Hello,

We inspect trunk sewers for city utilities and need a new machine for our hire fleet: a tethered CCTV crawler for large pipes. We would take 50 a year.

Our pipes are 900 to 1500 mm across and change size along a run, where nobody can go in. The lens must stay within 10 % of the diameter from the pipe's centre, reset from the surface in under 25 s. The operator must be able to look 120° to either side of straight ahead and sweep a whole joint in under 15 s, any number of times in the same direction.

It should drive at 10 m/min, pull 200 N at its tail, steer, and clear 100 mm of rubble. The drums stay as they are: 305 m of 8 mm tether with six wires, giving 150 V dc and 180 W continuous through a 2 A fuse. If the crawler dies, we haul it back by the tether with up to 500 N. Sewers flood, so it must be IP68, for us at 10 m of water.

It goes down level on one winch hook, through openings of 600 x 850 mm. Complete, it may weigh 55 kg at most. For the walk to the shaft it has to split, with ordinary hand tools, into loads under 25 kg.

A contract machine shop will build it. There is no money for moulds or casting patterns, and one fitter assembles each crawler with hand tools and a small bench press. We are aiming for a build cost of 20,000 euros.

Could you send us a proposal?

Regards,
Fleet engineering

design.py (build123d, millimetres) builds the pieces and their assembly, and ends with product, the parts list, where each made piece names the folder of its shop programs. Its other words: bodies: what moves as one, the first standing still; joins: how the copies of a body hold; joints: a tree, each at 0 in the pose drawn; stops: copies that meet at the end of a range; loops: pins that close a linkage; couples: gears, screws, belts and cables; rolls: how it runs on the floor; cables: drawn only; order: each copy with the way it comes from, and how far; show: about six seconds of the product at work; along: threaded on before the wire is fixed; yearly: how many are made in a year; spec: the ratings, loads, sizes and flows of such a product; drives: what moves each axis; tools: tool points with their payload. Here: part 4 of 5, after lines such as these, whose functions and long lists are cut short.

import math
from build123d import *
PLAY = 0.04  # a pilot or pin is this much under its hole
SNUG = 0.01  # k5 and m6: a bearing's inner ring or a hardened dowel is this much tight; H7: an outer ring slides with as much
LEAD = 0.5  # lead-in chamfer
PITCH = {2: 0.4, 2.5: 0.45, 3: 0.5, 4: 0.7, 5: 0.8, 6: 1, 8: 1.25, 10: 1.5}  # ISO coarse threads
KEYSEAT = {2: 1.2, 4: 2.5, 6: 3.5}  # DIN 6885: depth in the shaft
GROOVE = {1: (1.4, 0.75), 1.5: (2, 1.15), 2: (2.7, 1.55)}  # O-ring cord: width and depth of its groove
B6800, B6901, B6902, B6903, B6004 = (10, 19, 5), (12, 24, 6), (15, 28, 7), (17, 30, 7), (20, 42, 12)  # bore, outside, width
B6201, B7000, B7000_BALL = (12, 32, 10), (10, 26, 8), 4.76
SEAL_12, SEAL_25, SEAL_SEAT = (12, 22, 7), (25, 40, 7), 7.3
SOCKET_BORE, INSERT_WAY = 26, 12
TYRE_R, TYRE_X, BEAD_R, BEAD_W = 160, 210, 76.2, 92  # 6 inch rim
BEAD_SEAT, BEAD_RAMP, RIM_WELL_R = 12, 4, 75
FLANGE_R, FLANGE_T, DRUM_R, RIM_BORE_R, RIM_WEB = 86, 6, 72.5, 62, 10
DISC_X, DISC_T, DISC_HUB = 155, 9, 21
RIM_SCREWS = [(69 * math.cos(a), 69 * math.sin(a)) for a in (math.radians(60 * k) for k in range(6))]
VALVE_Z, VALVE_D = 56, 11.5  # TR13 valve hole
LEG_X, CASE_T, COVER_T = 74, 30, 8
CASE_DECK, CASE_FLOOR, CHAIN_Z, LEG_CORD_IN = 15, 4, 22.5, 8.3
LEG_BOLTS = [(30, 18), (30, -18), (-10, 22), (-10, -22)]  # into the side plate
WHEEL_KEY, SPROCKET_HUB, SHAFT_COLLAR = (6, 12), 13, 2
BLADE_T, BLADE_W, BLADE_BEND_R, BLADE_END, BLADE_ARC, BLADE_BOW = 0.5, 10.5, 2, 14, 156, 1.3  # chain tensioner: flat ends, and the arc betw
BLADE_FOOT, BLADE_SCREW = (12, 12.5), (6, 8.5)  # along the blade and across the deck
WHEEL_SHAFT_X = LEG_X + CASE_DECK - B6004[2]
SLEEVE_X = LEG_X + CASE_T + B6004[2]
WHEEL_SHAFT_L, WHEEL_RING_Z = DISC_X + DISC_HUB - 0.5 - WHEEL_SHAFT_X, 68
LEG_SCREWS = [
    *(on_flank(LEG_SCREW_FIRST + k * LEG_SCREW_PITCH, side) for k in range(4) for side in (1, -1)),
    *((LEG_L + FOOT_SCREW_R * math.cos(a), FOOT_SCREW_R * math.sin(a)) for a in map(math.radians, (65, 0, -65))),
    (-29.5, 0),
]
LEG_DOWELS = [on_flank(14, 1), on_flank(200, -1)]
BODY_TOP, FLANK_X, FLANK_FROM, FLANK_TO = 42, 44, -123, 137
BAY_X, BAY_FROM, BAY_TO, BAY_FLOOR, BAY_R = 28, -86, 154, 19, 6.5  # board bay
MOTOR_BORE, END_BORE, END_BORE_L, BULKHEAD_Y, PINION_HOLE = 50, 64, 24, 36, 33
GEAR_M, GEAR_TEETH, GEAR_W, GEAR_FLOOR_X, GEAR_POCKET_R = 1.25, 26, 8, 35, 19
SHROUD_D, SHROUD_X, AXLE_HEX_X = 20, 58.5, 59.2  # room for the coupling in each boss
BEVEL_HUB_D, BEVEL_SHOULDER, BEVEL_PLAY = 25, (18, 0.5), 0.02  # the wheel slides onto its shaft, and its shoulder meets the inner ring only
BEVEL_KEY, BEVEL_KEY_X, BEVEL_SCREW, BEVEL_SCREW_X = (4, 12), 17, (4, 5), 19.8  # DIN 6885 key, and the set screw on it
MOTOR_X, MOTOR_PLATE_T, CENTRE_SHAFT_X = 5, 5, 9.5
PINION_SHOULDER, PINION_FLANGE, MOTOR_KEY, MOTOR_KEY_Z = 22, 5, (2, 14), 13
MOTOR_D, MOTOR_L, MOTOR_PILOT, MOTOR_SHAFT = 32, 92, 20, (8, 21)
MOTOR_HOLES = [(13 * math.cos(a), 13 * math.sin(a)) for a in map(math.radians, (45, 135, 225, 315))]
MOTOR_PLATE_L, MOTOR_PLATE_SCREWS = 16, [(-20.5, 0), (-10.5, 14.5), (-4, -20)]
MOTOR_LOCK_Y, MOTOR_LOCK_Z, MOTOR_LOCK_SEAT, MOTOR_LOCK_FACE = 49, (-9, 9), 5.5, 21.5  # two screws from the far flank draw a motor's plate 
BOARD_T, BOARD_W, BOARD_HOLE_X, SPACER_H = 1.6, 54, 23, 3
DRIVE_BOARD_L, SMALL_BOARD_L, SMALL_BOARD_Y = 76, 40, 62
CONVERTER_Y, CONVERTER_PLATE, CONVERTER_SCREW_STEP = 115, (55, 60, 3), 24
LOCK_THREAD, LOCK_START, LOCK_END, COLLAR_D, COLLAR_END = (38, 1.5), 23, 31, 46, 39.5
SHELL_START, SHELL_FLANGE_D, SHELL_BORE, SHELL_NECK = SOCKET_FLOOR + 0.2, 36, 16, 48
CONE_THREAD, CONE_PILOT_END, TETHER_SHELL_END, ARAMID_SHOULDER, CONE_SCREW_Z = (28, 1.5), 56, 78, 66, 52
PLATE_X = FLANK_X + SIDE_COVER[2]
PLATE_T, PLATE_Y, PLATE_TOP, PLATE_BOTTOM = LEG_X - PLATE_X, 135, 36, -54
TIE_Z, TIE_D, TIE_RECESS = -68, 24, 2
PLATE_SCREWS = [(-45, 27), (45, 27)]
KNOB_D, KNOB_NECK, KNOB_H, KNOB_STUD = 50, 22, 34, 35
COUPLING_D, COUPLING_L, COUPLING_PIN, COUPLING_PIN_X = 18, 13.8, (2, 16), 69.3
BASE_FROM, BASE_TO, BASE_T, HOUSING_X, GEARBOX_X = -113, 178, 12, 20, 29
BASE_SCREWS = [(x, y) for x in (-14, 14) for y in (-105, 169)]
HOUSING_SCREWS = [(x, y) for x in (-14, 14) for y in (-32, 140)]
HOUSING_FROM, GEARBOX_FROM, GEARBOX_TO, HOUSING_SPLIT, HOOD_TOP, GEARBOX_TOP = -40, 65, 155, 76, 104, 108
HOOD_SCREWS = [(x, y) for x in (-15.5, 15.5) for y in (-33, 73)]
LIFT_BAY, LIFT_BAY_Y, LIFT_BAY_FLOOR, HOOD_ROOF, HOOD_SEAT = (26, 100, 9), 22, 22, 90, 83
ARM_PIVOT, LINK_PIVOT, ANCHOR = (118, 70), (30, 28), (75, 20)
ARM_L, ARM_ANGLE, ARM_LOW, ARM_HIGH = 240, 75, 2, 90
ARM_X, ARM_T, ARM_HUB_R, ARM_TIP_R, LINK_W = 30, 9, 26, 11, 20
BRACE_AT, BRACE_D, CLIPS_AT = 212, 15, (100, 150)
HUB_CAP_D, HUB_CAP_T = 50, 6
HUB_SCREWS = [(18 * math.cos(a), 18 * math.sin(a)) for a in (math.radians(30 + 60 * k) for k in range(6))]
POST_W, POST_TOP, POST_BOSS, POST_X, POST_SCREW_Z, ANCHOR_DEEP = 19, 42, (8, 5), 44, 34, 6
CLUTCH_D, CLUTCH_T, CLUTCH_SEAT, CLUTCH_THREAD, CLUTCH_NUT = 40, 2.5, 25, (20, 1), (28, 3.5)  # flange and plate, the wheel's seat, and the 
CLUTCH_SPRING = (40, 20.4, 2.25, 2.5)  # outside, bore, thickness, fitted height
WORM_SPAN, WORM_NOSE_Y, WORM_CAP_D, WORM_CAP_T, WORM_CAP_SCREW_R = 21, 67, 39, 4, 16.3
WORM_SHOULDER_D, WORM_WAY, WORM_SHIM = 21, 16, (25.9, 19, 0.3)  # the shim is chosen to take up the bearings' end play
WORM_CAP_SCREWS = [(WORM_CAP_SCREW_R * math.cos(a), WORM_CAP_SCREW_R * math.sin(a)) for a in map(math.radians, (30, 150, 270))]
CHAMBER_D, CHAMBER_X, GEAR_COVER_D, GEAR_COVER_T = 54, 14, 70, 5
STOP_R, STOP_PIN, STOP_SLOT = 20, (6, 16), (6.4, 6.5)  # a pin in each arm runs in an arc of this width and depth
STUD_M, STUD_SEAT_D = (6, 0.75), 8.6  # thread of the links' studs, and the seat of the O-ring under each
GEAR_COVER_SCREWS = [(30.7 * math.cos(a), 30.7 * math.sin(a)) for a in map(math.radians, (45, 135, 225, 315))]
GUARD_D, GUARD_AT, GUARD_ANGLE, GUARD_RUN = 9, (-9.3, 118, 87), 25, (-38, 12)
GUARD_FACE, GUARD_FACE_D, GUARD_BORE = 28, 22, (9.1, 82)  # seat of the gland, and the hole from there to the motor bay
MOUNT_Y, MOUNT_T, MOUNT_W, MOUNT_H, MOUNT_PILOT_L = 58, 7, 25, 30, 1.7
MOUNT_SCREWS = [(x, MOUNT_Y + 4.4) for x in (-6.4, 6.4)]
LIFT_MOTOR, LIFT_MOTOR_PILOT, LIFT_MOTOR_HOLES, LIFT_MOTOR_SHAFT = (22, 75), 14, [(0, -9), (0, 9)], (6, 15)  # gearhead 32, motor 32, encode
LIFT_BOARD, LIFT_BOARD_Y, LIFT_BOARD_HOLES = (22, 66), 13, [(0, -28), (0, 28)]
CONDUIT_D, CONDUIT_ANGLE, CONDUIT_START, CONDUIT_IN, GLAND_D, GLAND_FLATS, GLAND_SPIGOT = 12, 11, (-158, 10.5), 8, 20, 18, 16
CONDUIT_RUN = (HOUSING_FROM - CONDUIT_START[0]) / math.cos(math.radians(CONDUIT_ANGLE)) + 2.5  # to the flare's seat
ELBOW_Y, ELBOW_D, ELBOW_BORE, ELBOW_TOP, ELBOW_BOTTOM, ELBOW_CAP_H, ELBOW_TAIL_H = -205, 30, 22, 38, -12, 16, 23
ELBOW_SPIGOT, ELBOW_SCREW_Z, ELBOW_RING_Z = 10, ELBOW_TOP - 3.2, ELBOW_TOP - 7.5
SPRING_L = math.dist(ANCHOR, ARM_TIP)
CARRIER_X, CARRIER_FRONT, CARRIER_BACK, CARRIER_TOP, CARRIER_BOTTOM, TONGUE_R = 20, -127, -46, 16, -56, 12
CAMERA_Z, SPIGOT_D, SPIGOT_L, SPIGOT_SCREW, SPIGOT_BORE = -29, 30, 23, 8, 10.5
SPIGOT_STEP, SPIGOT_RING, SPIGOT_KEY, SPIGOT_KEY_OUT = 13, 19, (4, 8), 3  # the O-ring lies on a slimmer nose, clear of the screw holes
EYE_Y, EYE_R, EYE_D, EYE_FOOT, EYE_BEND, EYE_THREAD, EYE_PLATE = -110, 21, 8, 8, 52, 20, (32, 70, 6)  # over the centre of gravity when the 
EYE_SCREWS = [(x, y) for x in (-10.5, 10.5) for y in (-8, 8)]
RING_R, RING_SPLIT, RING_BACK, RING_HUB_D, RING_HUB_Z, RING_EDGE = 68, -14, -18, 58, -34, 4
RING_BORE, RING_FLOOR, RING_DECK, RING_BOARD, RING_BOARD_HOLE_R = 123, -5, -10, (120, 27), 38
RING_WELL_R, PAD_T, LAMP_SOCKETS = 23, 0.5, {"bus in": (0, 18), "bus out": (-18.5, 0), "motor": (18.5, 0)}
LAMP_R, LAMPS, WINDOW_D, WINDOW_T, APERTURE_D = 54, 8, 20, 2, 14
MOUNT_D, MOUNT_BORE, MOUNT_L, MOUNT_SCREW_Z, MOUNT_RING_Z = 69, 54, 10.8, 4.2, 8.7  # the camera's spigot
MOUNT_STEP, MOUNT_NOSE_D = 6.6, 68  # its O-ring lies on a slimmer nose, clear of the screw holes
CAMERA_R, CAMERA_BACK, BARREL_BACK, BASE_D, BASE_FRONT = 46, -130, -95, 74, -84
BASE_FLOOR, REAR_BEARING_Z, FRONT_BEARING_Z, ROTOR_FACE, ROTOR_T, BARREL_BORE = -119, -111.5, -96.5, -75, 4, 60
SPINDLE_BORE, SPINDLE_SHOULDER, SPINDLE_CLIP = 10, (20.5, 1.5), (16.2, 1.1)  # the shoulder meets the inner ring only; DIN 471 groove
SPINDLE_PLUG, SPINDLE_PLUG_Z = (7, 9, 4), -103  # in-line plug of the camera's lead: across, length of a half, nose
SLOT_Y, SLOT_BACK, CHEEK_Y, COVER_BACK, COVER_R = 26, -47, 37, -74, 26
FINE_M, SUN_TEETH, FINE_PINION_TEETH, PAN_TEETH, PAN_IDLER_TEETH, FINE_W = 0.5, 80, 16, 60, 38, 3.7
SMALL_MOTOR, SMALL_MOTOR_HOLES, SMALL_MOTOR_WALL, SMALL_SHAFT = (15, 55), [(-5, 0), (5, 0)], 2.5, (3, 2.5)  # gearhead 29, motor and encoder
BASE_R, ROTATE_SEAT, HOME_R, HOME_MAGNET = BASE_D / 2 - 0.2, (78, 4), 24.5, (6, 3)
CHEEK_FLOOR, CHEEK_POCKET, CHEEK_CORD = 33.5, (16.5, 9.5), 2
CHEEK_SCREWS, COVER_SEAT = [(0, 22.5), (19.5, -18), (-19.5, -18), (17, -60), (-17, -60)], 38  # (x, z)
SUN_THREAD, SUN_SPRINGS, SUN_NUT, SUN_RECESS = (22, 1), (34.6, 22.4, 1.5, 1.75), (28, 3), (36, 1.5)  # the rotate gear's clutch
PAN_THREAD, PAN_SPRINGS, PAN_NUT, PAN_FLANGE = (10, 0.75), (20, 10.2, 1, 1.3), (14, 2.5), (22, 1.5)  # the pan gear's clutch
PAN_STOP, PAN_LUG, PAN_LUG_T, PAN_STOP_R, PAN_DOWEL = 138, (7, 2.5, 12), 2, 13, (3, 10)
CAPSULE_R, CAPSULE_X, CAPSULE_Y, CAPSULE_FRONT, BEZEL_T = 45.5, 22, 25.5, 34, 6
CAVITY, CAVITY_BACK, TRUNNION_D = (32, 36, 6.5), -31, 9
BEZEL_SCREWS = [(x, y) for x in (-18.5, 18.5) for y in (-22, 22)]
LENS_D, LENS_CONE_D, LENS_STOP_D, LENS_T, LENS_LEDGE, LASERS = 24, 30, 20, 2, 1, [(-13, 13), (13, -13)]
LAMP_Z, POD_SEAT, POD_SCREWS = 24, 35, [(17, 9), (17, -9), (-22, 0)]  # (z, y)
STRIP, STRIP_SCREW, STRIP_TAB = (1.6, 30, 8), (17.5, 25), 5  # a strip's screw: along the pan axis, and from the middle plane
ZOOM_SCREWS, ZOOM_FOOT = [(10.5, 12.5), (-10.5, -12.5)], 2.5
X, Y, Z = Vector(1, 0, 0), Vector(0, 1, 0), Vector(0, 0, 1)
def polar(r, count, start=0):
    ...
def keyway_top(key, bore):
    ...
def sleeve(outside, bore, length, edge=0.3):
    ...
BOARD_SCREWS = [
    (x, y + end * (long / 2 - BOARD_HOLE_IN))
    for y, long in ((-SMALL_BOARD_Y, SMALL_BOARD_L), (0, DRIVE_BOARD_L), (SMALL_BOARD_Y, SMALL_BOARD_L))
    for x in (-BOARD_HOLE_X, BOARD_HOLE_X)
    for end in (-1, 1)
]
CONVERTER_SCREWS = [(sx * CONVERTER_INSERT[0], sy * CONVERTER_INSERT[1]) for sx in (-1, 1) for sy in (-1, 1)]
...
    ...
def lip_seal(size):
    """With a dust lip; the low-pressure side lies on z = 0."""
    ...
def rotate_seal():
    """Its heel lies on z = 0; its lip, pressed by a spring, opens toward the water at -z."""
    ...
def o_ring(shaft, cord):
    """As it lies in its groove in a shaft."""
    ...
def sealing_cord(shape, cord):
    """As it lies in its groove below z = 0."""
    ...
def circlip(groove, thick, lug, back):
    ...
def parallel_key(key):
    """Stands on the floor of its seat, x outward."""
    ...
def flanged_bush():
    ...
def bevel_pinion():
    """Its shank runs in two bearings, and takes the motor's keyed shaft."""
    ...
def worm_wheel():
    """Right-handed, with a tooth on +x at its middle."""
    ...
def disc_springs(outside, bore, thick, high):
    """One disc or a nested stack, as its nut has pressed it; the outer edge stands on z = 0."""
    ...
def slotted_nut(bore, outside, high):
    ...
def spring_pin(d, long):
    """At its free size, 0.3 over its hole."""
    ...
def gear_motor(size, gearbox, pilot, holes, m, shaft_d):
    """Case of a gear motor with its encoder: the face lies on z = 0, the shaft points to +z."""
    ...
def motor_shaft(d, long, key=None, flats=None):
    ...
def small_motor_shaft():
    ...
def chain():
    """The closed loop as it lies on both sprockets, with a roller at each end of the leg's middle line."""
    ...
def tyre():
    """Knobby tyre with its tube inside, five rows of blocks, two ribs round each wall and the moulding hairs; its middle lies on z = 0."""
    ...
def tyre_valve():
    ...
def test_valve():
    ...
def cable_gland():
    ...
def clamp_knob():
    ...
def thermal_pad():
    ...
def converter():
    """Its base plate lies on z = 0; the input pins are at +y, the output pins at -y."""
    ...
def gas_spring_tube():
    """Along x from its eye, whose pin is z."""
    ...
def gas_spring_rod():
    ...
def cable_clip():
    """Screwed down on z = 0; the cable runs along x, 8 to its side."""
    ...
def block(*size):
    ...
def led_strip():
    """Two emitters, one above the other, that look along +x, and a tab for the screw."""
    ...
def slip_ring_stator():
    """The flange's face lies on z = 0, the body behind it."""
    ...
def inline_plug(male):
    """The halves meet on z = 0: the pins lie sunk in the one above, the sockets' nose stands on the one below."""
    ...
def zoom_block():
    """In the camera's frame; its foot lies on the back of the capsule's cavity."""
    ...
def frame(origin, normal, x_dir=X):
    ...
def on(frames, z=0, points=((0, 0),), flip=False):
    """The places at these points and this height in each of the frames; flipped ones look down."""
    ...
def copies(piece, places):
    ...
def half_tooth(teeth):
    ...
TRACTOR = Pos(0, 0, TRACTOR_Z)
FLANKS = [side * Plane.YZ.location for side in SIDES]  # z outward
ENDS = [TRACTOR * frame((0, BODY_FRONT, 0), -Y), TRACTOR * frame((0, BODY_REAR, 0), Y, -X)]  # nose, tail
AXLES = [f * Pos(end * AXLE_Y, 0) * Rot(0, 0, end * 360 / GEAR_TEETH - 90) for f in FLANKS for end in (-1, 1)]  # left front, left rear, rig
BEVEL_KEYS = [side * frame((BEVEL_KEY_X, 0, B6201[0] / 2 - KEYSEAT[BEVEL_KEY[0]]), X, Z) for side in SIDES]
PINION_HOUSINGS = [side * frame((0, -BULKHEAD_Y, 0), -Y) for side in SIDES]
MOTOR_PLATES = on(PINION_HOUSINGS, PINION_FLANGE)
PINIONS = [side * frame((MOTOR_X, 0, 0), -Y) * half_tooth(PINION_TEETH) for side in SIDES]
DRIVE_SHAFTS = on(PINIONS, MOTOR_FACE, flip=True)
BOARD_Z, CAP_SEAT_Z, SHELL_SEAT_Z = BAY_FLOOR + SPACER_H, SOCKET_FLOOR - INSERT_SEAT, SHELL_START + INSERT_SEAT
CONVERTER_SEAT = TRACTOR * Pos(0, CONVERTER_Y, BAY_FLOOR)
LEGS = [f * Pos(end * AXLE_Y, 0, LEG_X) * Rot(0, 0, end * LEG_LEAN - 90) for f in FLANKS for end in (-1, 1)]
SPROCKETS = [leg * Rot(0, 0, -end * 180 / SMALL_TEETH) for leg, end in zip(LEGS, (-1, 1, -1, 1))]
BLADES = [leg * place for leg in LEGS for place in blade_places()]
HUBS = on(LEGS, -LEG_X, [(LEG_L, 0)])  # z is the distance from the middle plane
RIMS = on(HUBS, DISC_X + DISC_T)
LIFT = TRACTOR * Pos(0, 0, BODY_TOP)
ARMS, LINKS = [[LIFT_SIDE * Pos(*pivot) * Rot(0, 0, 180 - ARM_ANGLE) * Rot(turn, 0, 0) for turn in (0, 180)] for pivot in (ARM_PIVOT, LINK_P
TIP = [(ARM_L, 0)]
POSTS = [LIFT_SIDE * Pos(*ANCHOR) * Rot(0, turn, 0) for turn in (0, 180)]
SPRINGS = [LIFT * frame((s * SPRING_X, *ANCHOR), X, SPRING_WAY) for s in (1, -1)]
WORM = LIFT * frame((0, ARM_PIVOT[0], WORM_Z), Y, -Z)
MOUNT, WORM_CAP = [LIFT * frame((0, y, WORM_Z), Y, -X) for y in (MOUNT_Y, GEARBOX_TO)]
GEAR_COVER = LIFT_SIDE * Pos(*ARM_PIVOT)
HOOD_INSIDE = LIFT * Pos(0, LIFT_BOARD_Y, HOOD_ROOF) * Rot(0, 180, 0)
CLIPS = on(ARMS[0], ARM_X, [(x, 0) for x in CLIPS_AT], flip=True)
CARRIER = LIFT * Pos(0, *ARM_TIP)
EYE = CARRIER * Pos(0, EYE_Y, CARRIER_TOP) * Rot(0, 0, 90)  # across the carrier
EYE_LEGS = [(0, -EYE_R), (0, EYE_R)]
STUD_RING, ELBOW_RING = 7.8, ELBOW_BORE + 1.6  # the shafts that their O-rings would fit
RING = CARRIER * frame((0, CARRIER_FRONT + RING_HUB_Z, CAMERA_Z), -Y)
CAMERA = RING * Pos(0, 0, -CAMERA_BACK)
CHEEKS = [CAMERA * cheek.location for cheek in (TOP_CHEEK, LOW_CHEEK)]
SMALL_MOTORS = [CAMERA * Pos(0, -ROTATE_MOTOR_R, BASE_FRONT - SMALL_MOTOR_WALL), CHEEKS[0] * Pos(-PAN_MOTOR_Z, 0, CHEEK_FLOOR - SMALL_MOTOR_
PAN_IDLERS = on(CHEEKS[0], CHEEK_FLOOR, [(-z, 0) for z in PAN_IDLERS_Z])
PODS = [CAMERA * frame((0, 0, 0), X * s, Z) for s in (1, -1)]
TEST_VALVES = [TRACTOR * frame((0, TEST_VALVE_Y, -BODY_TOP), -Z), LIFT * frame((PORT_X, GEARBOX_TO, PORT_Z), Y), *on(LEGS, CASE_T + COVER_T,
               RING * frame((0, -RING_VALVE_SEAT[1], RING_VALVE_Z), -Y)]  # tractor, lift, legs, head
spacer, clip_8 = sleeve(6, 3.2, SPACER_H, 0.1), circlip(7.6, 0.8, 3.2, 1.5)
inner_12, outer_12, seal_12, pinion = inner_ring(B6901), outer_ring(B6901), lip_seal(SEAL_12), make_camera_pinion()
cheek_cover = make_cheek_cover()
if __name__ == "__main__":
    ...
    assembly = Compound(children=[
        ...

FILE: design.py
        *copies(set_screw(*BEVEL_SCREW), [key * frame((BEVEL_KEY[0] + BEVEL_SCREW[1], 0, BEVEL_SCREW_X - BEVEL_KEY_X), X, Y) for key in BEVEL_KEYS]),  # Bevel wheel screw
        *copies(bevel_pinion(), PINIONS),  # Bevel pinion
        *copies(make_pinion_housing(), PINION_HOUSINGS),  # Pinion housing
        *copies(outer_ring(B6902), on(PINIONS, PINION_SHOULDER) + on(PINIONS, BULKHEAD_Y + PINION_FLANGE - B6902[2])),  # Pinion bearing outer
        *copies(inner_ring(B6902), on(PINIONS, PINION_SHOULDER) + on(PINIONS, BULKHEAD_Y + PINION_FLANGE - B6902[2])),  # Pinion bearing inner
        *copies(parallel_key(MOTOR_KEY), on(DRIVE_SHAFTS, MOTOR_KEY_Z, [(MOTOR_SHAFT[0] / 2 - KEYSEAT[MOTOR_KEY[0]], 0)])),  # Motor key
        *copies(make_motor_plate(), MOTOR_PLATES),  # Motor plate
        *copies(flat_screw(3, 10), on(PINION_HOUSINGS, 0, MOTOR_PLATE_SCREWS, flip=True)),  # Motor plate screw
        *copies(cap_screw(5, 16), [plate * frame((MOTOR_LOCK_SEAT - GEAR_FLOOR_X, *place), -X, Y) for plate in MOTOR_PLATES for place in MOTOR_LOCKS]),  # Motor lock screw
        *copies(gear_motor((MOTOR_D, MOTOR_L), 40, MOTOR_PILOT, MOTOR_HOLES, 3, MOTOR_SHAFT[0]), on(MOTOR_PLATES, MOTOR_PLATE_T, [(MOTOR_X, 0)], flip=True)),  # Drive motor
        *copies(motor_shaft(*MOTOR_SHAFT, key=MOTOR_KEY), DRIVE_SHAFTS),  # Drive motor shaft
        *copies(flat_screw(3, 10), on(on(MOTOR_PLATES, 0, [(MOTOR_X, 0)]), 0, MOTOR_HOLES, flip=True)),  # Drive motor screw
        TRACTOR * Pos(0, -SMALL_BOARD_Y, BOARD_Z) * make_sonde_board(),  # Sonde board-1
        TRACTOR * Pos(0, 0, BOARD_Z) * make_drive_board(),  # Drive board-1
        TRACTOR * Pos(0, SMALL_BOARD_Y, BOARD_Z) * make_power_board(),  # Power board-1
        *copies(spacer, on(TRACTOR, BAY_FLOOR, BOARD_SCREWS)),  # Board spacer
        *copies(cap_screw(3, 8), on(TRACTOR, BOARD_Z + BOARD_T, BOARD_SCREWS)),  # Board screw
        CONVERTER_SEAT * make_converter_plate(),  # Converter plate-1
        *copies(cap_screw(3, 6), on(CONVERTER_SEAT, CONVERTER_PLATE[2], CONVERTER_PLATE_SCREWS)),  # Converter plate screw
        CONVERTER_SEAT * Pos(0, 0, CONVERTER_PLATE[2]) * converter(),  # Converter-1
        *copies(flat_screw(3, 8), on(CONVERTER_SEAT, 0, CONVERTER_SCREWS, flip=True)),  # Converter screw
        *copies(test_valve(), TEST_VALVES),  # Test valve

        *copies(make_side_plate(), on(FLANKS, PLATE_X)),  # Side plate
        *copies(cap_screw(5, 25), on(FLANKS, LEG_X - 3, PLATE_SCREWS)),  # Side plate screw
        FLANKS[0] * Pos(0, TIE_Z) * make_tie_bar(),  # Tie bar-1
        *copies(clamp_knob(), on(FLANKS, LEG_X, [(0, TIE_Z)])),  # Clamp knob
        *copies(make_drive_coupling(), on(SPROCKETS, AXLE_HEX_X - LEG_X)),  # Drive coupling
        *copies(spring_pin(*COUPLING_PIN), [s * frame((0, -COUPLING_PIN[1] / 2, COUPLING_PIN_X - LEG_X), Y) for s in SPROCKETS]),  # Coupling pin
        *copies(make_leg_case(), LEGS),  # Leg case
        *copies(cap_screw(5, 20), on(LEGS, 7 - PLATE_T, LEG_BOLTS, flip=True)),  # Leg bolt
        *copies(make_leg_cover(), on(LEGS, CASE_T)),  # Leg cover
        *copies(sealing_cord(leg_cord, 1.5), on(LEGS, CASE_T)),  # Leg cord
        *copies(dowel(3, 10), on(LEGS, CASE_T - 6, LEG_DOWELS)),  # Leg dowel
        *copies(button_screw(3, 16), on(LEGS, CASE_T + COVER_T, LEG_SCREWS)),  # Leg cover screw
        *copies(seal_12, on(LEGS, CASE_DECK - B6901[2] - SEAL_SEAT + SEAL_12[2], flip=True)),  # Sprocket shaft seal
        *copies(outer_12, on(LEGS, CASE_DECK - B6901[2]) + on(LEGS, CASE_T)),  # Sprocket bearing outer
        *copies(inner_12, on(LEGS, CASE_DECK - B6901[2]) + on(LEGS, CASE_T)),  # Sprocket bearing inner
        *copies(make_sprocket_shaft(), SPROCKETS),  # Sprocket shaft
        *copies(chain(), on(LEGS, CHAIN_Z)),  # Chain
        *copies(make_chain_tensioner(), BLADES),  # Chain tensioner
        *copies(button_screw(3, 5), [blade * frame((BLADE_SCREW[0], BLADE_T, BLADE_SCREW[1]), Y) for blade in BLADES]),  # Tensioner screw
        *copies(outer_ring(B6004), on(HUBS, WHEEL_SHAFT_X) + on(HUBS, LEG_X + CASE_T)),  # Wheel bearing outer
        *copies(inner_ring(B6004), on(HUBS, WHEEL_SHAFT_X) + on(HUBS, LEG_X + CASE_T)),  # Wheel bearing inner
        *copies(make_wheel_shaft(), on(HUBS, WHEEL_SHAFT_X)),  # Wheel shaft
        *copies(parallel_key(WHEEL_KEY), on(HUBS, WHEEL_SHAFT_X + WHEEL_KEY_Z, [(B6004[0] / 2 - KEYSEAT[WHEEL_KEY[0]], 0)])),  # Wheel key
        *copies(make_wheel_sprocket(), on(HUBS, LEG_X + CASE_DECK + SHAFT_COLLAR)),  # Wheel sprocket
        *copies(lip_seal(SEAL_25), on(HUBS, SLEEVE_X + SEAL_SEAT - SEAL_25[2])),  # Wheel seal
        *copies(o_ring(B6004[0] - PLAY, 1.5), on(HUBS, WHEEL_SHAFT_X + WHEEL_RING_Z)),  # Hub O-ring
        *copies(make_hub_sleeve(), on(HUBS, SLEEVE_X)),  # Hub sleeve
        *copies(make_wheel_disc(), on(HUBS, DISC_X)),  # Wheel disc
        *copies(make_wheel_rim(), RIMS),  # Wheel rim
        *copies(flat_screw(5, 16), on(RIMS, -FLANGE_T, RIM_SCREWS, flip=True)),  # Rim screw
        *copies(tyre(), on(HUBS, TYRE_X)),  # Tyre
        *copies(tyre_valve(), [rim * frame((0, RIM_WELL_R, VALVE_Z), -Y) for rim in RIMS]),  # Tyre valve
        *copies(sleeve(24, 8.4, 2, 0.2), on(HUBS, DISC_X + DISC_HUB)),  # Wheel washer
        *copies(cap_screw(8, 20), on(HUBS, DISC_X + DISC_HUB + 2)),  # Wheel bolt

        LIFT * make_lift_base(),  # Lift base-1
        *copies(cap_screw(5, 12), on(LIFT, BASE_T - 7, BASE_SCREWS)),  # Lift base screw
        LIFT * make_lift_housing(),  # Lift housing-1
        *copies(cap_screw(5, 12), on(LIFT, 7, HOUSING_SCREWS, flip=True)),  # Housing screw
        LIFT * frame(on_guard(GUARD_RUN[0]), GUARD_WAY) * make_cable_guard(),  # Cable guard-1
        LIFT * make_lift_hood(),  # Lift hood-1
        LIFT * Pos(0, 0, HOUSING_SPLIT) * Rot(0, 180, 0) * sealing_cord(hood_cord, 1.5),  # Hood cord-1
        *copies(cap_screw(3, 12), on(LIFT, HOOD_SEAT, HOOD_SCREWS)),  # Hood screw
        HOOD_INSIDE * Pos(0, 0, SPACER_H) * make_lift_board(),  # Lift board-1
        *copies(spacer, on(HOOD_INSIDE, 0, LIFT_BOARD_HOLES)),  # Lift board spacer
        *copies(cap_screw(3, 10), on(HOOD_INSIDE, SPACER_H + BOARD_T, LIFT_BOARD_HOLES)),  # Lift board screw
        MOUNT * make_lift_motor_mount(),  # Lift motor mount-1
        *copies(cap_screw(3, 35), on(LIFT, LIFT_BAY_FLOOR + MOUNT_H, MOUNT_SCREWS)),  # Mount screw
        MOUNT * gear_motor(LIFT_MOTOR, 32, LIFT_MOTOR_PILOT, LIFT_MOTOR_HOLES, 2, LIFT_MOTOR_SHAFT[0]),  # Lift motor-1
        WORM * Pos(0, 0, MOUNT_Y - ARM_PIVOT[0]) * motor_shaft(*LIFT_MOTOR_SHAFT, flats=4),  # Lift motor shaft-1
        *copies(cap_screw(2, 10), on(MOUNT, MOUNT_T, LIFT_MOTOR_HOLES)),  # Lift motor screw
        WORM * make_worm(),  # Worm-1
        *copies(angular_outer(B7000, B7000_BALL), on(WORM, -WORM_SPAN, flip=True) + on(WORM, WORM_SPAN)),  # Worm bearing outer
        *copies(angular_inner(B7000, B7000_BALL), on(WORM, -WORM_SPAN, flip=True) + on(WORM, WORM_SPAN)),  # Worm bearing inner
        WORM * Pos(0, 0, WORM_SPAN + B7000[2]) * sleeve(*WORM_SHIM, 0.05),  # Worm shim-1
        WORM_CAP * make_worm_cap(),  # Worm cap-1
        WORM_CAP * Pos(0, 0, -4) * o_ring(B7000[1], 1.5),  # Worm cap O-ring-1
        *copies(cap_screw(3, 10), on(WORM_CAP, WORM_CAP_T, WORM_CAP_SCREWS)),  # Worm cap screw
        ARMS[0] * worm_wheel(),  # Worm wheel-1
        ARMS[0] * make_lift_shaft(),  # Lift shaft-1
        ARMS[0] * Pos(0, 0, PLATE_Z) * make_clutch_plate(),  # Clutch plate-1
        ARMS[0] * Pos(0, 0, PLATE_Z + CLUTCH_T) * disc_springs(*CLUTCH_SPRING),  # Lift clutch spring-1
        ARMS[0] * Pos(0, 0, NUT_Z) * slotted_nut(CLUTCH_THREAD[0], *CLUTCH_NUT),  # Lift clutch nut-1
        ARMS[1] * Pos(0, 0, PLATE_Z + CLUTCH_T) * sleeve(20, 15.05, 5.5),  # Lift magnet ring-1
        GEAR_COVER * Rot(0, 0, 90 + GUARD_ANGLE) * Pos(0, 16.5, -CHAMBER_X) * block(10, 8, 5),  # Lift angle sensor-1
        *copies(outer_12, on(ARMS, CHAMBER_X)),  # Lift bearing outer
        *copies(inner_12, on(ARMS, CHAMBER_X)),  # Lift bearing inner
        *copies(seal_12, on(ARMS, CHAMBER_X + B6901[2] + SEAL_SEAT - SEAL_12[2])),  # Lift shaft seal
        GEAR_COVER * Pos(0, 0, CHAMBER_X) * make_gear_cover(),  # Gear cover-1
        GEAR_COVER * Pos(0, 0, CHAMBER_X + 6.5) * o_ring(CHAMBER_D, 1.5),  # Gear cover O-ring-1
        *copies(flat_screw(3, 10), on(GEAR_COVER, GEARBOX_X, GEAR_COVER_SCREWS)),  # Gear cover screw
        *copies(make_lift_arm(), on(ARMS, ARM_X)),  # Lift arm
        *copies(dowel(STOP_PIN[0] + SNUG, STOP_PIN[1]), on(ARMS, ARM_X + ARM_T - STOP_PIN[1], [(STOP_R, 0)])),  # Stop pin
        *copies(make_hub_cap(), on(ARMS, ARM_X + ARM_T)),  # Hub cap
        *copies(flat_screw(3, 12), on(ARMS, ARM_X + ARM_T + HUB_CAP_T, HUB_SCREWS)),  # Hub cap screw
        *copies(flat_screw(5, 16), on(ARMS, ARM_X + ARM_T + HUB_CAP_T)),  # Lift shaft screw
        ARMS[0] * Pos(BRACE_AT, 0) * make_arm_brace(),  # Arm brace-1
        *copies(flat_screw(4, 16), on(ARMS, ARM_X + ARM_T, [(BRACE_AT, 0)])),  # Brace screw
        *copies(cable_clip(), CLIPS),  # Cable clip
        *copies(button_screw(3, 6), on(CLIPS, 1.6)),  # Cable clip screw
        *copies(make_lift_link(), on(LINKS, ARM_X)),  # Lift link
        *copies(flanged_bush(), on(ARMS, ARM_X, TIP) + on(LINKS, ARM_X) + on(LINKS, ARM_X, TIP)),  # Pivot bush
        *copies(make_link_stud(), on(LINKS, HOUSING_X)),  # Link stud
        *copies(o_ring(STUD_RING, 1.5), on(LINKS, HOUSING_X - STUD_NECK / 2)),  # Stud O-ring
        ARMS[0] * Pos(ARM_L, 0) * make_top_pin(),  # Top pin-1
        LINKS[0] * Pos(ARM_L, 0) * make_link_pin(),  # Link pin-1
        *copies(make_pivot_spacer(), on(ARMS + LINKS, CARRIER_X, TIP)),  # Pivot spacer
        *copies(make_spring_spacer(), on(ARMS, LINK_CLIP_X, TIP)),  # Spring spacer
        *copies(clip_8, on(LINKS, LINK_CLIP_X) + on(LINKS, LINK_CLIP_X, TIP) + on(POSTS, SPRING_CLIP_X) + on(ARMS, SPRING_CLIP_X, TIP)),  # Pin circlip
        *copies(make_spring_post(), on(POSTS, GEARBOX_X)),  # Spring post
        *copies(cap_screw(6, 16), on(POSTS, POST_X - 7, [(0, POST_SCREW_Z - ANCHOR[1])])),  # Post screw
        *copies(make_anchor_pin(), on(POSTS, POST_X)),  # Anchor pin
        *copies(gas_spring_tube(), SPRINGS),  # Gas spring tube
        *copies(gas_spring_rod(), [s * Pos(SPRING_L, 0) * Rot(0, 0, 180) for s in SPRINGS]),  # Gas spring rod
        CARRIER * make_carrier(),  # Carrier-1

        *copies(cable_gland(), [LIFT * frame(on_guard(GUARD_FACE), GUARD_WAY), CARRIER * frame((0, CARRIER_BACK, CAMERA_Z), Y)]),  # Cable gland
        EYE * make_eye_plate(),  # Eye plate-1
        *copies(flat_screw(4, 16), on(EYE, EYE_PLATE[2], EYE_SCREWS)),  # Eye plate screw
        EYE * Pos(0, 0, EYE_FOOT - CARRIER_TOP) * make_lifting_eye(),  # Lifting eye-1
        *copies(eye_nut(4), on(EYE, EYE_PLATE[2], EYE_LEGS)),  # Eye lock nut
        *copies(eye_nut(6.8), on(EYE, 0, EYE_LEGS, flip=True)),  # Eye nut
        TRACTOR * Pos(0, ELBOW_Y, 0) * make_elbow(),  # Elbow-1
        TRACTOR * Pos(0, ELBOW_Y, ELBOW_RING_Z) * o_ring(ELBOW_RING, 1.5),  # Elbow O-ring-1
        TRACTOR * frame((-(ELBOW_BORE - PLAY) / 2 - 4, ELBOW_Y, ELBOW_SCREW_Z), -X, Y) * set_screw(3, 4),  # Elbow screw-1
        LIFT * Pos(ELBOW_CAP_AT) * make_elbow_cap(),  # Elbow cap-1
        LIFT * frame(on_conduit(-CONDUIT_IN), CONDUIT_WAY) * make_conduit(),  # Conduit-1
        LIFT * frame(on_conduit(CONDUIT_RUN), CONDUIT_WAY) * make_conduit_flare(),  # Conduit flare-1
        *copies(sleeve(10.3, 4, 7), [LIFT * frame(on_conduit(CONDUIT_RUN), CONDUIT_WAY), ENDS[0] * Pos(0, 0, SHELL_NECK + 1)]),  # Conduit grommet

        RING * make_ring_back(),  # Ring back-1
        RING * Pos(0, 0, SPIGOT_SEAL_Z) * o_ring(SOCKET_BORE, 1.5),  # Spigot O-ring-1
        RING * frame((0, SPIGOT_D / 2 + SPIGOT_KEY_OUT, RING_HUB_Z - SPIGOT_SCREW), -Y) * dowel(*SPIGOT_KEY),  # Spigot key-1
        *copies(flat_screw(5, 10), [CARRIER * frame((s * CARRIER_X, CARRIER_FRONT + SPIGOT_SCREW, CAMERA_Z), X * s, Y) for s in (1, -1)]),  # Spigot screw
        RING * Pos(0, 0, RING_DECK) * thermal_pad(),  # Thermal pad-1
        RING * Pos(0, 0, RING_DECK + PAD_T) * make_lamp_board(),  # Lamp board-1
        *copies(button_screw(3, 6), on(RING, RING_DECK + PAD_T + BOARD_T, RING_BOARD_HOLES)),  # Lamp board screw
        RING * Pos(0, 0, RING_SEAL_Z) * o_ring(RING_BORE, 1.5),  # Ring O-ring-1
        RING * make_ring_front(),  # Ring front-1
        *copies(sleeve(WINDOW_D - 0.1, 0, WINDOW_T), on(RING, -WINDOW_T - LEAD, polar(LAMP_R, LAMPS))),  # Lamp window
        *copies(cap_screw(3, 8), on(RING, RING_BACK, RING_SCREWS, flip=True)),  # Ring screw
        RING * Pos(0, 0, MOUNT_RING_Z) * o_ring(MOUNT_NOSE_D, 1.5),  # Mount O-ring-1

        CAMERA * make_camera_base(),  # Camera base-1
        *copies(flat_screw(3, 6), [RING * frame(out * BASE_R + Z * MOUNT_SCREW_Z, out, Z) for out in MOUNT_WAYS]),  # Camera screw
        CAMERA * Pos(0, 0, BARREL_BACK + ROTATE_SEAT[1]) * rotate_seal(),  # Rotate seal-1
        CAMERA * Pos(0, HOME_R, BASE_FRONT - HOME_MAGNET[1]) * sleeve(HOME_MAGNET[0], 0, HOME_MAGNET[1], 0.2),  # Home magnet-1
        *copies(outer_ring(B6903), on(CAMERA, FRONT_BEARING_Z) + on(CAMERA, REAR_BEARING_Z)),  # Rotate bearing outer
        *copies(inner_ring(B6903), on(CAMERA, FRONT_BEARING_Z) + on(CAMERA, REAR_BEARING_Z)),  # Rotate bearing inner
        CAMERA * Pos(0, 0, REAR_BEARING_Z - 1) * circlip(SPINDLE_CLIP[0], 1, 3.8, 2.3),  # Spindle circlip-1
        *copies(gear_motor(SMALL_MOTOR, 29, 5, SMALL_MOTOR_HOLES, 2, SMALL_SHAFT[0]), SMALL_MOTORS),  # Camera motor
        *copies(small_motor_shaft(), [place * half_tooth(FINE_PINION_TEETH) for place in on(SMALL_MOTORS, -4.9)]),  # Camera motor shaft
        *copies(flat_screw(2, 6), on(SMALL_MOTORS, SMALL_MOTOR_WALL, SMALL_MOTOR_HOLES)),  # Camera motor screw
        *copies(pinion, [place * half_tooth(FINE_PINION_TEETH) for place in on(SMALL_MOTORS, SMALL_MOTOR_WALL + 0.5)]),  # Camera pinion
        CAMERA * Pos(0, 0, BASE_FLOOR) * slip_ring_stator(),  # Slip ring stator-1
        CAMERA * Pos(0, 0, BASE_FLOOR - 5.9) * sleeve(7.8, 0, 17),  # Slip ring rotor-1
        CAMERA * Pos(0, 0, REAR_BEARING_Z - 3) * sleeve(10.3, 7.6, 4, 0.1),  # Slip ring sleeve-1
        *copies(cap_screw(3, 8), on(CAMERA, BASE_FLOOR - 2.5, SLIP_SCREWS, flip=True)),  # Slip ring screw
        CAMERA * Pos(0, 0, SPINDLE_PLUG_Z + SPINDLE_PLUG[1]) * inline_plug(False),  # Spindle socket-1
        CAMERA * Pos(0, 0, SPINDLE_PLUG_Z + SPINDLE_PLUG[1]) * inline_plug(True),  # Spindle plug-1
        CAMERA * make_rotor_hub(),  # Rotor hub-1
        CAMERA * Pos(0, 0, SUN_Z) * make_rotate_gear(),  # Rotate gear-1
        CAMERA * Pos(0, 0, SUN_Z) * Rot(180, 0, 0) * disc_springs(*SUN_SPRINGS),  # Rotate clutch spring-1
        CAMERA * Pos(0, 0, SUN_NUT_Z - SUN_NUT[1]) * slotted_nut(SUN_THREAD[0], *SUN_NUT),  # Rotate clutch nut-1
        *copies(cap_screw(2.5, 8), on(CAMERA, ROTOR_FACE - ROTOR_T, ROTOR_SCREWS, flip=True)),  # Rotor screw
        CAMERA * Pos(0, 0, ROTOR_FACE + SPACER_H) * make_camera_board(),  # Camera board-1
        *copies(spacer, on(CAMERA, ROTOR_FACE, CAMERA_BOARD_HOLES)),  # Camera board spacer
        *copies(button_screw(3, 8), on(CAMERA, ROTOR_FACE + SPACER_H + BOARD_T, CAMERA_BOARD_HOLES)),  # Camera board screw
        CAMERA * make_camera_fork(),  # Camera fork-1
        CHEEKS[0] * cheek_cover,  # Gear cheek cover-1
        CHEEKS[1] * cheek_cover,  # Wire cheek cover-1
        *copies(sealing_cord(cheek_cord, 1), on(CHEEKS, CHEEK_Y, flip=True)),  # Cheek cord
        *copies(cap_screw(2, 5), on(CHEEKS, COVER_SEAT, CHEEK_HOLES)),  # Cheek screw
        *copies(outer_ring(B6800), on(CHEEKS, CHEEK_FLOOR - B6800[2])),  # Pan bearing outer
        *copies(inner_ring(B6800), on(CHEEKS, CHEEK_FLOOR - B6800[2])),  # Pan bearing inner
        CHEEKS[0] * make_pan_trunnion(),  # Pan trunnion-1
        CHEEKS[0] * Pos(0, 0, PAN_GEAR_Y) * make_pan_gear(),  # Pan gear-1
        CHEEKS[0] * Pos(0, 0, PAN_GEAR_Y + FINE_W) * disc_springs(*PAN_SPRINGS),  # Pan clutch spring-1
        CHEEKS[0] * Pos(0, 0, PAN_NUT_Y) * slotted_nut(PAN_THREAD[0], *PAN_NUT),  # Pan clutch nut-1
        CHEEKS[1] * make_wire_trunnion(),  # Wire trunnion-1
        *copies(o_ring(B6800[0], 1), on(CHEEKS, TRUNNION_SEAL_Y)),  # Trunnion O-ring
        CHEEKS[1] * Pos(0, 0, PAN_GEAR_Y + PAN_LUG_T) * sleeve(16, 12.05, 2.5),  # Pan magnet ring-1
        CHEEKS[1] * Pos(12.2, 0, CHEEK_FLOOR) * block(4.4, 6, 4.4),  # Pan angle sensor-1
        *copies(dowel(*PAN_DOWEL), on(CHEEKS[1], CHEEK_FLOOR - 6, PAN_STOPS)),  # Pan stop pin
        *copies(dowel(3, 10), on(PAN_IDLERS, -6)),  # Pan idler pin
        *copies(make_pan_idler(), [PAN_IDLERS[0] * Pos(0, 0, 0.3) * half_tooth(PAN_IDLER_TEETH), PAN_IDLERS[1] * Pos(0, 0, 0.3)]),  # Pan idler
        CAMERA * make_capsule(),  # Capsule-1
        CAMERA * zoom_block(),  # Zoom camera-1
        *copies(cap_screw(3, 8), on(CAMERA, CAVITY_BACK + ZOOM_FOOT, ZOOM_SCREWS)),  # Zoom screw
        CAMERA * Pos(0, 0, CAPSULE_FRONT) * sealing_cord(capsule_cord, 1),  # Bezel cord-1
        CAMERA * Pos(0, 0, CAPSULE_FRONT) * make_bezel(),  # Bezel-1
        CAMERA * Pos(0, 0, CAPSULE_FRONT + LENS_LEDGE) * sleeve(LENS_D - 0.1, 0, LENS_T, 0.2),  # Lens window-1
        *copies(sleeve(3.95, 0, 10), on(CAMERA, CAPSULE_FRONT + BEZEL_T - 10.5, LASERS)),  # Laser
        *copies(flat_screw(2, 10), on(CAMERA, CAPSULE_FRONT + BEZEL_T, BEZEL_SCREWS)),  # Bezel screw
        *copies(make_lamp_pod(), PODS),  # Lamp pod
        *copies(cap_screw(2, 16), on(PODS, POD_SEAT, POD_SCREWS)),  # Pod screw
        *copies(led_strip(), on(PODS, CAPSULE_X + 0.5, [(LAMP_Z, 0)])),  # LED strip
        *copies(cap_screw(2, 6), [pod * frame((LAMP_Z + STRIP[0], *STRIP_SCREW), X, Y) for pod in PODS]),  # Strip screw
        *copies(make_lamp_lens(), PODS),  # Lamp lens
    ])


# ==== The product
def each(name, *numbers):
    return [f"{name}-{n}" for n in numbers]


def batch(name, count, k=0):
    """The k-th run of count copies."""
    return each(name, *range(k * count + 1, (k + 1) * count + 1))


def rings(name, *numbers):
    return each(f"{name} outer", *numbers) + each(f"{name} inner", *numbers)


def spot(place, x=0, y=0, z=0):
    return [round(v, 3) for v in (place * Pos(x, y, z)).position]


def way(place, x=0, y=0, z=1):
    return [round(v, 5) for v in (place * Pos(x, y, z)).position - place.position]


def made(material, finish, *names):
    return {name: {"folder": name.lower().replace(" ", "_"), "material": material, "finish": finish} for name in names}


def bought(what, *names, **facts):
    return {name: {"bought": what, **facts} for name in names}


def thread(male, d, pitch, start, end):
    return {"male": male, "d": d, "pitch": pitch, "from": list(start), "to": list(end)}


def axial(male, d, pitch, start, end, places=((0, 0),)):
    return [thread(male, d, pitch, (x, y, start), (x, y, end)) for x, y in places]


def bearing(code, *names):
    return bought(f"BEARING {code}", *[f"{name} {ring}" for name in names for ring in ("outer", "inner")])


def ring_seal(name, shaft, cord):
    return bought(f"O-ring {shaft - 2 * GROOVE[cord][1]:.1f} x {cord}, NBR 70", name, material="rubber NBR", finish="black rubber")


def hinge(name, on_body, place, axis, **more):
    return {"name": name, "type": "hinge", "on": on_body, "moves": name, "at": spot(place), "axis": list(axis), **more}


def mesh(follows, drive, ratio, *between):
    return {"follows": follows, "drive": drive, "ratio": ratio, "between": list(between)}


def joined(how, first, second):
    """Pairs the copies in turn; a shorter second list serves as many of the first each."""
    return [[a, second[k * len(second) // len(first)], how] for k, a in enumerate(first)]


def put(names, start=None, travel=40):
    return {"put": names if isinstance(names, list) else [names], **({"from": list(start), "travel": travel} if start else {})}


def unit(name, start, travel, *steps):
    """Built aside, then put in as one."""
    return [{"group": name, "steps": [s for step in steps for s in (step if isinstance(step, list) else [step])]}, put(f"@{name}", start, travel)]


def cable(d, finish, *through):
    return {"d": d, "finish": finish, "through": [point for run in through for point in run]}


def twin(d, apart, *through):
    """A red and a black lead side by side."""
    return [cable(d, f"{colour} plastic", *[[[body, [round(p + s * a / 2, 3) for p, a in zip(at, apart)], *heading] for body, at, *heading in points] for points in through]) for colour, s in (("red", 1), ("black", -1))]


def run(body, place, *points):
    """Points of a cable in a frame: (x, y, z), or (x, y, z) and its heading there."""
    return [[body, spot(place, *p[:3]), *([way(place, *p[3:])] if p[3:] else [])] for p in points]


ALUMINIUM, STAINLESS, BLACK, BRIGHT = "aluminium 6061-T6", "stainless steel 316", "black anodised", "stainless steel"
SIDE_NAMES, CORNERS, AXLE_BEARINGS = ("left", "right"), ("left front", "left rear", "right rear", "right front"), (1, 2, 4, 5)
DRIVEN = ("left front wheel", "right rear wheel")
RUBBER = {"material": "rubber NBR", "finish": "black rubber"}
UNIT = {"material": "steel", "finish": "steel"}
SPRING = {"material": "spring steel", "finish": "blackened steel"}
FRONT, BACK = -Y, Y

pieces = {
    **made("brass C360", "brass", "Tractor body", "Tractor lid"),
    **made(STAINLESS, BRIGHT, "End cap", "Lock collar", "Tether collar", "Plug shell", "Tether shell", "Wheel shaft", "Link stud", "Anchor pin", "Spring post", "Pivot spacer",
           "Spring spacer", "Arm brace", "Eye plate", "Lifting eye", "Elbow", "Conduit", "Conduit flare", "Ring front", "Ring back", "Camera base", "Pan trunnion", "Wire trunnion"),
    **made("stainless steel 420", "steel", "Axle", "Centre shaft", "Sprocket shaft", "Drive coupling", "Hub sleeve", "Lift shaft", "Clutch plate", "Top pin", "Link pin"),
    **made("alloy steel 42CrMo4", "steel", "Idler gear", "Wheel sprocket", "Worm"),
    **made("stainless spring steel 301", BRIGHT, "Chain tensioner"),
    **made("brass C360", "brass", "Rotate gear", "Pan gear", "Camera pinion", "Pan idler"),
    **made(ALUMINIUM, BLACK, "Side plate", "Tie bar", "Leg case", "Leg cover", "Wheel disc", "Wheel rim", "Lift base", "Lift housing", "Lift hood", "Gear cover", "Worm cap", "Lift arm", "Hub cap", "Lift link",
           "Carrier", "Elbow cap"),
    **made(ALUMINIUM, "aluminium", "Side cover", "Camera fork", "Pinion housing", "Motor plate", "Converter plate", "Lift motor mount", "Cable guard", "Rotor hub", "Capsule", "Bezel", "Lamp pod"),
    "Gear cheek cover": {"folder": "cheek_cover", "material": ALUMINIUM, "finish": BLACK},
    "Wire cheek cover": {"folder": "cheek_cover", "material": ALUMINIUM, "finish": "aluminium"},
    **made("acetal (POM)", "dark grey plastic", "Tether cone"),
    **made("acrylic", "clear", "Lamp lens"),
    **made("FR4", "green plastic", "Drive board", "Power board", "Sonde board", "Lift board", "Camera board"),
    **made("FR4", "white plastic", "Lamp board"),

    **bought("ISO4762 M2x5", "Cheek screw"), **bought("ISO4762 M2x10", "Lift motor screw"), **bought("ISO4762 M2x16", "Pod screw"), **bought("ISO4762 M2.5x8", "Rotor screw"),
    **bought("ISO4762 M3x8", "Slip ring screw", "Board screw", "Ring screw", "Zoom screw"), **bought("ISO4762 M3x10", "Lift board screw", "Worm cap screw"), **bought("ISO4762 M3x12", "Hood screw"),
    **bought("ISO4762 M3x35", "Mount screw"), **bought("ISO4762 M4x10", "End cap screw"), **bought("ISO4762 M4x12", "Side cover screw"), **bought("ISO4762 M5x16", "Motor lock screw"),
    **bought("ISO4762 M5x12", "Lift base screw", "Housing screw"), **bought("ISO4762 M5x20", "Leg bolt"), **bought("ISO4762 M5x25", "Side plate screw"), **bought("ISO4762 M6x16", "Post screw"),
    **bought("ISO4762 M8x20", "Wheel bolt"), **bought("ISO7380 M3x6", "Cable clip screw", "Lamp board screw", "Earth screw"), **bought("ISO7380 M3x8", "Camera board screw"), **bought("ISO7380 M3x16", "Leg cover screw"),
    **bought("ISO4762 M2x6", "Strip screw"), **bought("ISO4762 M3x6", "Converter plate screw"), **bought("ISO10642 M3x8", "Converter screw"),
    **bought("ISO10642 M2x6", "Camera motor screw"), **bought("ISO10642 M2x10", "Bezel screw"), **bought("ISO10642 M3x6", "Camera screw"), **bought("ISO10642 M3x10", "Drive motor screw", "Motor plate screw", "Gear cover screw"),
    **bought("ISO10642 M3x12", "Hub cap screw"), **bought("ISO10642 M4x12", "Lid screw"), **bought("ISO10642 M4x16", "Brace screw", "Eye plate screw"), **bought("ISO10642 M5x10", "Spigot screw"),
    **bought("ISO10642 M5x16", "Rim screw", "Lift shaft screw"), **bought("ISO4032 M8", "Eye nut"), **bought("ISO4035 M8", "Eye lock nut"), **bought("ISO4026 M3x4", "Elbow screw"), **bought("ISO4026 M3x6", "Cone screw"),
    **bought("ISO4026 M4x5", "Collar screw", "Bevel wheel screw"), **bought("ISO7380 M3x5", "Tensioner screw"),
    **bought("ISO2338 3x10", "Leg dowel", "Pan idler pin", "Pan stop pin"), **bought("MAGNET 6x3", "Home magnet"),
    **bought("ISO2338 2.5x14", "Plug key", material=STAINLESS, finish=BRIGHT), **bought("ISO2338 4x8", "Spigot key", material=STAINLESS, finish=BRIGHT),
    **bought("slotted spring pin ISO 8752 2 x 16, stainless", "Coupling pin", material="stainless spring steel 301", finish=BRIGHT, flexible=True),
    **bought("disc spring DIN 2093 A, 40 x 20.4 x 2.25, free height 3.15, 6500 N at 2.5", "Lift clutch spring", **SPRING),
    **bought("three nested disc springs for bearings, 34.6 x 22.4 x 0.5, free height 2.2, 320 N at 1.75", "Rotate clutch spring", **SPRING),
    **bought("two nested disc springs DIN 2093 C, 20 x 10.2 x 0.5, free height 1.65, 450 N at 1.3", "Pan clutch spring", **SPRING),
    **{f"{axis} clutch nut": {"bought": f"thin slotted round nut M{d} x {pitch}, {outside} x {high}", "threads": axial(False, d, pitch, 0, high), **UNIT}
       for axis, (d, pitch), (outside, high) in (("Lift", CLUTCH_THREAD, CLUTCH_NUT), ("Rotate", SUN_THREAD, SUN_NUT), ("Pan", PAN_THREAD, PAN_NUT))},
    **bought("hardened dowel pin 6 m6 x 16, martensitic stainless, ISO 8734", "Stop pin", material="hardened stainless steel 420", finish="ground steel"),
    **bought("hardened dowel pin 8 m6 x 20, 60 HRC, ground, with M5 pulling thread and air flat, ISO 8735", "Idler pin", material="hardened bearing steel 100Cr6", finish="ground steel"),
    **bought("shim ring DIN 988 19 x 26 x 0.3", "Worm shim", **UNIT),
    **bought("large washer ISO7093 M8, 24 x 2, stainless", "Wheel washer", material="stainless steel 316", finish=BRIGHT),
    **bought("aluminium round spacer M3 x 3, plain, outside 6", "Board spacer", "Lift board spacer", "Camera board spacer", material="aluminium", finish="aluminium"),
    **bought("shaft circlip DIN 471 8 x 0.8, groove 7.6 x 0.9", "Pin circlip", material="stainless spring steel 301", finish=BRIGHT, flexible=True),
    **bought("shaft circlip DIN 471 17 x 1, groove 16.2 x 1.1", "Spindle circlip", material="spring steel", finish="blackened steel", flexible=True),
    **bought("round-ended key 6 x 6 x 12, DIN 6885", "Wheel key", **UNIT), **bought("round-ended key 2 x 2 x 14, DIN 6885", "Motor key", **UNIT),
    **bought("round-ended key 4 x 4 x 12, DIN 6885", "Bevel wheel key", **UNIT),
    **bearing(6901, "Body bearing", "Cover bearing", "Sprocket bearing", "Lift bearing"), **bearing(6004, "Wheel bearing"),
    **bought("angular contact ball bearing 7000 A, 10 x 26 x 8, 30 degrees, C 5.35 kN, C0 2.6 kN", "Worm bearing outer", "Worm bearing inner", material="hardened bearing steel 100Cr6", finish="ground steel"),
    **bearing(6903, "Rotate bearing"), **bearing(6800, "Pan bearing"), **bearing(6201, "Centre bearing"), **bearing(6902, "Pinion bearing"),
    **bought("wrapped plain bush 8 x 10 x 8, ISO 3547, steel-backed bronze and PTFE, 140 N/mm2 at low speed", "Idler bush", material="steel-backed PTFE", finish="bronze", grams=1.7),
    **bought("polymer flange bush 8 x 10 x 10, for wet running", "Pivot bush", material="acetal (POM)", finish="dark grey plastic", grams=0.55),
    **bought("pressure shaft seal 12 x 22 x 7, 10 bar, stainless spring, nbr", "Axle seal", "Sprocket shaft seal", "Lift shaft seal", grams=4.1, **RUBBER),  # every lip is toward the water
    **bought("spring-energised PTFE rotary seal 73.6 x 78 x 3.2, with a locking band, light spring", "Rotate seal", material="PTFE", finish="dark grey plastic", flexible=True),
    **bought("pressure shaft seal 25 x 40 x 7, 10 bar, stainless spring, nbr", "Wheel seal", grams=11.8, **RUBBER),
    **ring_seal("End cap O-ring", END_BORE, 2), **ring_seal("Plug O-ring", SOCKET_BORE, 1.5), **ring_seal("Hub O-ring", B6004[0], 1.5), **ring_seal("Worm cap O-ring", B7000[1], 1.5),
    **ring_seal("Gear cover O-ring", CHAMBER_D, 1.5), **ring_seal("Spigot O-ring", SOCKET_BORE, 1.5), **ring_seal("Ring O-ring", RING_BORE, 1.5), **ring_seal("Mount O-ring", MOUNT_NOSE_D, 1.5),
    **ring_seal("Stud O-ring", STUD_RING, 1.5), **ring_seal("Elbow O-ring", ELBOW_RING, 1.5), **ring_seal("Trunnion O-ring", B6800[0], 1),
    **{name: {"bought": f"O-ring {shape().outer_wire().length / math.pi - cord:.0f} x {cord}, NBR 70", **RUBBER}
       for name, shape, cord in (("Lid cord", lid_cord, 1.5), ("Side cord", side_cord, 1.5), ("Leg cord", leg_cord, 1.5), ("Hood cord", hood_cord, 1.5), ("Cheek cord", cheek_cord, 1), ("Bezel cord", capsule_cord, 1))},
    **bought("straight bevel gear, module 1.25, 32 teeth, bore 12 with keyway and M4 hole, hardened steel", "Bevel wheel", **UNIT,
             threads=[thread(False, BEVEL_SCREW[0], PITCH[BEVEL_SCREW[0]], *[(0, r, BEVEL_SCREW_X - MOTOR_X) for r in (BEVEL_HUB_D / 2, keyway_top(BEVEL_KEY, B6201[0]))])]),
    **bought("straight bevel pinion, module 1.25, 16 teeth, ground shank 15, bore 8 with keyway, hardened steel", "Bevel pinion", **UNIT),
    **bought("throated worm wheel, module 1.25, 36 teeth, 10 wide, for a single right-hand worm of 16, bore 25, CuSn12", "Worm wheel", material="phosphor bronze", finish="bronze"),
    **bought("roller chain 05B-1, simplex, 72 pitches", "Chain", grams=100, **UNIT),
    **bought("knobby pneumatic tyre 13 x 4.50-6 with inner tube", "Tyre", material="rubber NR", finish="black rubber", grams=1500),
    **bought("tyre valve TR13", "Tyre valve", material="rubber EPDM", finish="black rubber", grams=9),
    **bought("pressure test valve M8 x 1 with bonded seal", "Test valve", material="stainless steel 316", finish=BRIGHT, threads=axial(True, 8, 1, 0, -8)),
    **bought("brass cable gland M12 x 1.5, cable 3 to 6.5 mm, IP68", "Cable gland", material="brass", finish="nickel-plated", grams=14.8, threads=axial(True, 12, 1.5, 0, -6)),
    **bought("fluted clamping knob 50, M10 x 35 stainless stud", "Clamp knob", material="PA6-GF30", finish="black plastic", grams=75, threads=axial(True, 10, 1.5, 0, -KNOB_STUD)),
    **bought("nylon P-clip 5 mm, 8 wide, M3, black", "Cable clip", material="PA6", finish="black plastic"),
    **bought("polyurethane potting resin for cable terminations", "Tether potting", material="polyurethane", finish="black rubber"),
    **bought("tapered bend relief boot for 8 mm cable, socket 18, 57 long", "Tether boot", material="rubber CR", finish="dark grey rubber"),
    **bought("thermal gap pad 120 x 0.5, die-cut", "Thermal pad", material="silicone", finish="grey rubber"),
    **bought("ring terminal for M3, bare, tinned", "Earth tag", material="copper", finish="tin"),
    **bought("toothed lock washer DIN 6797 A3.2", "Earth washer", material=STAINLESS, finish=BRIGHT),
    **bought("rubber grommet 4 x 10 x 7", "Conduit grommet", **RUBBER),
    **bought("silicone tube 7.8 x 10, 4 long", "Slip ring sleeve", material="silicone", finish="white rubber"),
    **bought("gas spring with eyes 6/15, stroke 100, made to 297 long, 80 N", "Gas spring tube", material="steel", finish="black paint", grams=70),
    **bought("gas spring with eyes 6/15, stroke 100, made to 297 long, 80 N", "Gas spring rod", material="stainless steel 316", finish=BRIGHT, grams=36),
    **bought("planetary gear motor 32 mm, 24 V 50 W, 123:1, 8 N m, keyed shaft, with encoder", "Drive motor", grams=430, threads=axial(False, 3, 0.5, 0, -6, MOTOR_HOLES), **UNIT),
    **bought("planetary gear motor 32 mm, 24 V 50 W, 123:1, 8 N m, keyed shaft, with encoder", "Drive motor shaft", **UNIT),
    **bought("planetary gear motor 22 mm, 24 V 6 W, 196:1, 1.2 N m, with encoder", "Lift motor", grams=130, threads=axial(False, 2, 0.4, 0, -4, LIFT_MOTOR_HOLES), **UNIT),
    **bought("planetary gear motor 22 mm, 24 V 6 W, 196:1, 1.2 N m, with encoder", "Lift motor shaft", **UNIT),
    **bought("planetary gear motor 15 mm, 24 V 1.5 W, 246:1, 0.3 N m, 0.45 for a short time, with encoder", "Camera motor", grams=40, threads=axial(False, 2, 0.4, 0, -4, SMALL_MOTOR_HOLES), **UNIT),
    **bought("planetary gear motor 15 mm, 24 V 1.5 W, 246:1, 0.3 N m, 0.45 for a short time, with encoder", "Camera motor shaft", **UNIT),
    **bought("capsule slip ring 22 mm with three-cornered flange, 12 ways, 2 A", "Slip ring stator", material="ABS", finish="black plastic", grams=24),
    **bought("capsule slip ring 22 mm with three-cornered flange, 12 ways, 2 A", "Slip ring rotor", material="ABS", finish="black plastic", grams=4),
    **bought("in-line micro connector pair 7 mm, 6 ways, 2 A, keyed and latching", "Spindle socket", "Spindle plug", material="PBT-GF30", finish="black plastic", grams=0.6),
    **bought("connector insert 18 mm, 12 sockets, 5 A 250 V, keyed", "Socket insert", material="PBT-GF30", finish="black plastic", grams=8),
    **bought("connector insert 18 mm, 12 pins, 5 A 250 V, keyed", "Plug insert", material="PBT-GF30", finish="black plastic", grams=8),
    **bought("dc-dc converter 43-160 V to 24 V, 250 W, isolated, quarter brick with base plate", "Converter", material="aluminium", finish="black plastic", grams=70,
             threads=axial(False, 3, 0.5, 0, 6, CONVERTER_SCREWS)),
    **bought("sonde coil 22 x 37 on a ferrite tube, 512 Hz to 33 kHz, 2 W", "Sonde coil", material="copper", finish="copper", grams=60),
    **bought("magnetic encoder ring, bore 15", "Lift magnet ring", material="ferrite", finish="dark grey plastic"),
    **bought("magnetic encoder ring, bore 12", "Pan magnet ring", material="ferrite", finish="dark grey plastic"),
    **bought("magnetic angle sensor 3.3 V with leads", "Lift angle sensor", "Pan angle sensor", material="PBT-GF30", finish="black plastic"),
    **bought("zoom camera block 10x, 700 lines, 12 V 3 W", "Zoom camera", material="PC", finish="black plastic", grams=75),
    **bought("laser module 4 x 10, 650 nm, 1 mW, with driver, sealed", "Laser", material="brass", finish="black plastic", grams=1),
    **bought("LED strip 30 x 8 on aluminium with a screw tab, two white emitters, 12 V 3.5 W, 420 lm", "LED strip", material="aluminium", finish="white plastic", grams=1.5),
    **bought("toughened glass window 20 x 2", "Lamp window", material="glass", finish="clear"),
    **bought("sapphire window 24 x 2", "Lens window", material="glass", finish="clear"),
}
# Screws and nuts are A4, blackened in the wheels. Each has thread locker, which no join names
for name, piece in pieces.items():
    if piece.get("bought", "").startswith(("ISO4762", "ISO7380", "ISO10642", "ISO40")):
        piece |= {"material": STAINLESS, "finish": "blackened steel" if name == "Rim screw" else BRIGHT}
pieces["Chain tensioner"]["flexible"] = True
pieces["End cap"]["threads"] = axial(True, *LOCK_THREAD, LOCK_START, LOCK_END)
pieces["Lock collar"]["threads"] = pieces["Tether collar"]["threads"] = axial(False, *LOCK_THREAD, LOCK_START, LOCK_END)
pieces["Tether shell"]["threads"] = axial(True, *CONE_THREAD, CONE_PILOT_END + 3, TETHER_SHELL_END)
pieces["Tether cone"]["threads"] = axial(False, *CONE_THREAD, CONE_PILOT_END + LEAD, TETHER_SHELL_END - 3)
pieces["Link stud"]["threads"] = axial(True, *STUD_M, -STUD_NECK, -STUD_L)
pieces["Lift housing"]["threads"] = [thread(False, *STUD_M, (s * (HOUSING_X - STUD_NECK), *LINK_PIVOT), (s * LIFT_BAY[0] / 2, *LINK_PIVOT)) for s in (1, -1)]

bodies, joints, couples, joins = {"frame": ["Tractor body-1"]}, [], [], []

for k, corner in enumerate(CORNERS):
    n, axle, wheel = k + 1, f"{corner} axle", f"{corner} wheel"
    bodies[axle] = [f"Axle-{n}", f"Drive coupling-{n}", f"Coupling pin-{n}", f"Sprocket shaft-{n}", f"Body bearing inner-{n}", f"Cover bearing inner-{AXLE_BEARINGS[k]}", *each("Sprocket bearing inner", n, n + 4)]
    bodies[wheel] = [f"{name}-{n}" for name in ("Wheel shaft", "Wheel key", "Wheel sprocket", "Hub O-ring", "Hub sleeve", "Wheel disc", "Wheel rim", "Tyre", "Tyre valve", "Wheel washer", "Wheel bolt")]
    bodies[wheel] += each("Wheel bearing inner", n, n + 4) + batch("Rim screw", len(RIM_SCREWS), k)
    joints += [hinge(axle, "frame", AXLES[k] * Pos(0, 0, FLANK_X), X), hinge(wheel, "frame", HUBS[k] * Pos(0, 0, LEG_X + CHAIN_Z), X)]
    joins += joined("press", [f"Body bearing inner-{n}", f"Cover bearing inner-{AXLE_BEARINGS[k]}"], [f"Axle-{n}"]) + joined("press", [f"Coupling pin-{n}"], [f"Drive coupling-{n}"])
    joins += joined("press", [f"Sprocket shaft seal-{n}", *batch("Leg dowel", 2, k)], [f"Leg case-{n}"]) + joined("press", [f"Wheel seal-{n}"], [f"Leg cover-{n}"])
    joins += joined("press", each("Sprocket bearing inner", n, n + 4), [f"Sprocket shaft-{n}"]) + joined("press", each("Wheel bearing inner", n, n + 4), [f"Wheel shaft-{n}"])
    joins += joined("press", [f"Tyre-{n}", f"Tyre valve-{n}"], [f"Wheel rim-{n}"])  # the tube's air holds the beads on the split rim
